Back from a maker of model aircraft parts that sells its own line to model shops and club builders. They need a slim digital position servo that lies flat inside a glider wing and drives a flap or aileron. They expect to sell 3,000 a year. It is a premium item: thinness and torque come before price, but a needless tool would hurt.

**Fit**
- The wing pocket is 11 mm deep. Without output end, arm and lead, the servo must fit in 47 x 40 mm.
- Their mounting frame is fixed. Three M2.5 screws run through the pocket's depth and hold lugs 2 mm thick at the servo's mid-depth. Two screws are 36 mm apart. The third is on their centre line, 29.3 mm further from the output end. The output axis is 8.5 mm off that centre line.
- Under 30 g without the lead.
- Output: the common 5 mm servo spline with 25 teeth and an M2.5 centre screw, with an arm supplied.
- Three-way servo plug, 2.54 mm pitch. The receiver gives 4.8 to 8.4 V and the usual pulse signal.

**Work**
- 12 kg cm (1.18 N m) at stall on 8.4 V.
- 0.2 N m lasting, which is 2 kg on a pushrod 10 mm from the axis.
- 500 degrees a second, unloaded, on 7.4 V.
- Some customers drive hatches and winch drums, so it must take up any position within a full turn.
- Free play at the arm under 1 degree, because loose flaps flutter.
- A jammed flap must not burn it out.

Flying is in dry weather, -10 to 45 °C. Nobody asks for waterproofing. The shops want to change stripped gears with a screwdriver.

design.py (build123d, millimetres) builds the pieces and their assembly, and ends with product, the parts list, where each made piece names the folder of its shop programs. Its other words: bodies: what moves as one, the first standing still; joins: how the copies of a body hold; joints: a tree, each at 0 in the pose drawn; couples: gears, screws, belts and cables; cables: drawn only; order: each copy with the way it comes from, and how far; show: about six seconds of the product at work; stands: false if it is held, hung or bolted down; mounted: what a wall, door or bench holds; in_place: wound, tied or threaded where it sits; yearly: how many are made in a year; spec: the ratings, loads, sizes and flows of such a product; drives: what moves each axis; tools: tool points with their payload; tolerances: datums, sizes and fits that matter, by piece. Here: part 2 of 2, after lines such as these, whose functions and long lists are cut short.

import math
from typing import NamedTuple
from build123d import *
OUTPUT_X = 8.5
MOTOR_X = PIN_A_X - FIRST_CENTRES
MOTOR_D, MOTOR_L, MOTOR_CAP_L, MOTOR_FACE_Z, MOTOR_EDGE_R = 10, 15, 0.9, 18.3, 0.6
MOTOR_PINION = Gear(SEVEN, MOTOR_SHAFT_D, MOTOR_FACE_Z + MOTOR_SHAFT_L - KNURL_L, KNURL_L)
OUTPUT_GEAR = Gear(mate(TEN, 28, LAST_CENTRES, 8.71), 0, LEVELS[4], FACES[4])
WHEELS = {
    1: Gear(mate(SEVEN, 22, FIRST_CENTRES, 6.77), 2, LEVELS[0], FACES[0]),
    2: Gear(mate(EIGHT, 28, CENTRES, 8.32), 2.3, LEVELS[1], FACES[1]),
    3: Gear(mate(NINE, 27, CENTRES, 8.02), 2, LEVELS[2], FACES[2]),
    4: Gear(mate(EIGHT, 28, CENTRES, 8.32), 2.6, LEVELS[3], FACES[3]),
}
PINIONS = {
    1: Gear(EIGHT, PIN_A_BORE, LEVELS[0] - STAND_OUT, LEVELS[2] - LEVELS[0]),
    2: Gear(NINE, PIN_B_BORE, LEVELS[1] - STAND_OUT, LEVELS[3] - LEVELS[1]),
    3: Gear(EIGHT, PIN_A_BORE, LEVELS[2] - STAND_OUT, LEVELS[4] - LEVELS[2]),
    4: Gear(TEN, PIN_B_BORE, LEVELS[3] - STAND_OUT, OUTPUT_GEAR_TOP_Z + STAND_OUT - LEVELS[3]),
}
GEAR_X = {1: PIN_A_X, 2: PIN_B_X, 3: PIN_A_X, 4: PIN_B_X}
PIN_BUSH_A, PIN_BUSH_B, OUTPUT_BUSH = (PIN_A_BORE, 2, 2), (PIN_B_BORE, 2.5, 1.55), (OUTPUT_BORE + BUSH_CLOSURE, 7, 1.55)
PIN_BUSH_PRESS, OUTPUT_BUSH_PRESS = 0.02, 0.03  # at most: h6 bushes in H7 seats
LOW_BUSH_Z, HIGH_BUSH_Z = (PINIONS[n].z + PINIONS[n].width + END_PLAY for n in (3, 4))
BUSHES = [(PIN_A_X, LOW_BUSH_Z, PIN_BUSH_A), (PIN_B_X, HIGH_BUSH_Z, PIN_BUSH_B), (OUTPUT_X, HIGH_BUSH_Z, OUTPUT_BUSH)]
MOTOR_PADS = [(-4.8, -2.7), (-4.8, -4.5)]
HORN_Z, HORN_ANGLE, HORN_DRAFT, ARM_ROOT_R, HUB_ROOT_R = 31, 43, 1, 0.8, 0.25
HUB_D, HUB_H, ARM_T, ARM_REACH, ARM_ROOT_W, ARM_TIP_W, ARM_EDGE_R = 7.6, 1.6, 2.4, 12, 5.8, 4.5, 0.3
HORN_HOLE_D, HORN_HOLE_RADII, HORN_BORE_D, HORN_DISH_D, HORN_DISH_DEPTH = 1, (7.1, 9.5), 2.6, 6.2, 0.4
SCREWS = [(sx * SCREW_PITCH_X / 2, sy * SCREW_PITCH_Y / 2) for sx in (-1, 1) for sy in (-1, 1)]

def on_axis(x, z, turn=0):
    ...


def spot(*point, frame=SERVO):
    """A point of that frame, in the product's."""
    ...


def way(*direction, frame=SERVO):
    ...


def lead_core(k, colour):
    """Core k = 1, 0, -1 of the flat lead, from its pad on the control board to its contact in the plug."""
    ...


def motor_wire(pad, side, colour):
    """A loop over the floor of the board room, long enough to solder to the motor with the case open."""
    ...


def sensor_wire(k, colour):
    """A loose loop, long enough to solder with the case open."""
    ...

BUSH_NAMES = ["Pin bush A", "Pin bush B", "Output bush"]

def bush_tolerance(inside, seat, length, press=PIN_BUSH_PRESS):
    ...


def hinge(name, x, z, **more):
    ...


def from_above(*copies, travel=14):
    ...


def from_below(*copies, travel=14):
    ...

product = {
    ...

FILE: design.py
    "joins": [
        ["Motor can-1", "Middle case-1", "glue"],
        ["Motor pinion-1", "Motor rotor-1", "press"],  # on the knurl
        *[[f"Wheel {n}-1", f"Pinion {n}-1", "weld"] for n in PINIONS],  # laser seam 0.3 deep round the spigot's end; reamed and hardened as one afterwards
        *[[f"Pin {name}-1", "Middle case-1", "press"] for name in "AB"],
        *[[f"{name}-1", "Top case-1", "press"] for name in BUSH_NAMES],  # their bores keep play on pins and journal as pressed
        ["Magnet-1", "Output shaft-1", "glue"],
        ["Horn-1", "Output shaft-1", "press"],  # pushed on the spline; the horn screw locks it
        ["Board pad-1", "Control board-1", "glue"],
        ["Board pad-1", "Bottom case-1", "glue"],
        ["Tie-1", "Plug-1", "tie"],
    ],
    "joints": [
        hinge("output", OUTPUT_X, HIGH_BUSH_Z, range=[-180, 180]),
        *[hinge(f"gear {n}", GEAR_X[n], WHEELS[n].z) for n in (4, 3, 2, 1)],
        hinge("rotor", MOTOR_X, MOTOR_FACE_Z),
    ],
    "couples": [
        {"follows": "gear 4", "drive": "output", "ratio": -OUTPUT_GEAR.teeth.count / PINIONS[4].teeth.count, "between": ["Pinion 4-1", "Output shaft-1"]},
        *[{"follows": f"gear {n}", "drive": f"gear {n + 1}", "ratio": -WHEELS[n + 1].teeth.count / PINIONS[n].teeth.count,
           "between": [f"Pinion {n}-1", f"Wheel {n + 1}-1"]} for n in (3, 2, 1)],
        {"follows": "rotor", "drive": "gear 1", "ratio": -WHEELS[1].teeth.count / MOTOR_PINION.teeth.count, "between": ["Motor pinion-1", "Wheel 1-1"]},
    ],
    # Stall at 8.4 V: 2.4 A, 6.05 mN m x 323 x 0.61 (greased teeth, pins and bush) = 1.19 N m. Free at 7.4 V: 27000 rpm / 323 = 501 deg/s, 0.12 s for 60 deg.
    # Last two stages, rated and at stall: tooth roots 190 and 1120 MPa with the pinions' thin rims counted, flanks 1100 and 2700 MPa. Backlash at the horn 0.8 deg, 2 deg with the play of pins and bush.
    # At stall, with the load on the horn's outer hole: output bush 425 N or 60 MPa, MR82X 160 N, the shaft's waist 570 MPa, pin B 900 MPa.
    "drives": [{"joint": "output", "by": ["Motor can-1", "Motor rotor-1"], "rated": 0.2, "peak": 1.18, "speed": 500, "brake": False}],
    "tools": [{"on": "Horn-1", "at": spot(HORN_HOLE_RADII[1], 0, HUB_H + ARM_T, frame=on_axis(OUTPUT_X, HORN_Z, HORN_ANGLE)), "payload_kg": 2}],
    # Rails: VBAT 4.8 to 8.4 V, 2.4 A at stall, from the receiver by the red and brown cores; 5 V, 20 mA, from the control board's regulator.
    # Motor: H-bridge of SiA449DJ and SiA462DJ (12 A) by the two motor wires. Angle sensor MT6701: three wires, 5 V, ground and its output to the controller.
    # The sensor is programmed to its 12 bit PWM output before it is placed; the controller times the pulses.
    # The controller reads the bridge's 30 milliohm shunt in each on-time: it holds 2.5 A at most, falls back to 0.45 A (the rated torque) after 1 s of stall,
    # and turns the bridge off above 3.5 A.
    # Command pulse: orange core to the controller. No brake and no stop button: pulling the plug cuts the drive.
    "cables": [
        lead_core(1, "#f59a23"), lead_core(0, "#d8282c"), lead_core(-1, "#5a2c24"),
        motor_wire(MOTOR_PADS[0], -1, "red"), motor_wire(MOTOR_PADS[1], 1, "blue"),
        sensor_wire(0, "black"), sensor_wire(1, "red"), sensor_wire(2, "white"),
    ],
    # The lead and the five wires are soldered to the control board before it goes in, and the wires to motor and sensor before the case closes.
    "order": [
        {"put": ["Middle case-1"]},
        {"group": "motor", "steps": [{"put": ["Motor can-1", "Motor cap-1", "Motor rotor-1"]}, from_above("Motor pinion-1", travel=4)]},
        from_below("@motor"),
        from_above("Lower bearing outer-1", "Lower bearing inner-1", travel=6),
        from_above("Pin A-1", "Pin B-1", travel=6),  # the ram's stop sets their height
        from_above("Shim A-1", "Shim B-1", travel=12),
        # Pins, shims, bushes and all teeth are greased as the gears go on: 0.1 g of synthetic PTFE grease, NLGI 2, -30 to 120 C, friction 0.1 or less
        *[step for n in PINIONS for step in (
            {"group": f"gear {n}", "steps": [{"put": [f"Pinion {n}-1"]}, from_below(f"Wheel {n}-1", travel=3)]}, from_above(f"@gear {n}"))],
        from_above("Output shaft-1", travel=16),  # a tube through the magnet's hole backs the inner ring
        from_below("Magnet-1", travel=8),
        from_below("Sensor board-1", travel=4),
        from_below("Board screw-1", travel=6),
        {"group": "electrics", "steps": [{"put": ["Control board-1"]}, {"put": ["Board pad-1"], "from": way(0, 1, 0), "travel": 4}]},
        {"group": "bottom", "steps": [{"put": ["Bottom case-1"]}, {"put": ["@electrics"], "path": [way(0, -1, 0), way(0, 0, 14)]}, from_above("Grommet-1", travel=8)]},
        from_below("@bottom"),
        {"group": "top", "steps": [{"put": ["Top case-1"]}, from_below(*(f"{name}-1" for name in BUSH_NAMES), travel=9)]},
        from_above("@top"),
        from_above(*(f"Case screw-{k + 1}" for k in range(len(SCREWS))), travel=24),
        from_above("Horn-1", travel=5),
        from_above("Horn screw-1", travel=6),
        {"put": ["Plug-1", "Contact-1", "Contact-2", "Contact-3"], "from": [0, 0, 1], "travel": 12},
        {"put": ["Tie-1"], "in_place": "tied"},
    ],
    "show": [
        {"move": {"output": 50}, "seconds": 0.8}, {"move": {"output": -50}, "seconds": 1},
        {"move": {"output": 180}, "seconds": 1.4}, {"move": {"output": -180}, "seconds": 2}, {"move": {"output": 0}, "seconds": 1},
    ],
    "tolerances": {
        "Top case": {"features": [{"at": [x, 0, z + length / 2], "d": seat, "size": "H7"} for x, z, (_, seat, length) in BUSHES]},
        "Pin bush A": bush_tolerance(*PIN_BUSH_A),
        "Pin bush B": bush_tolerance(*PIN_BUSH_B),
        "Output bush": bush_tolerance(*OUTPUT_BUSH, OUTPUT_BUSH_PRESS),
    },
    "stands": False,
    "mounted": ["Top case-1", "Bottom case-1"],
    "spec": {
        "grams": 26,
        "volts": 8.4,
        "loads": [{"joint": "output", "newton_metres": 1.18}],
    },
}
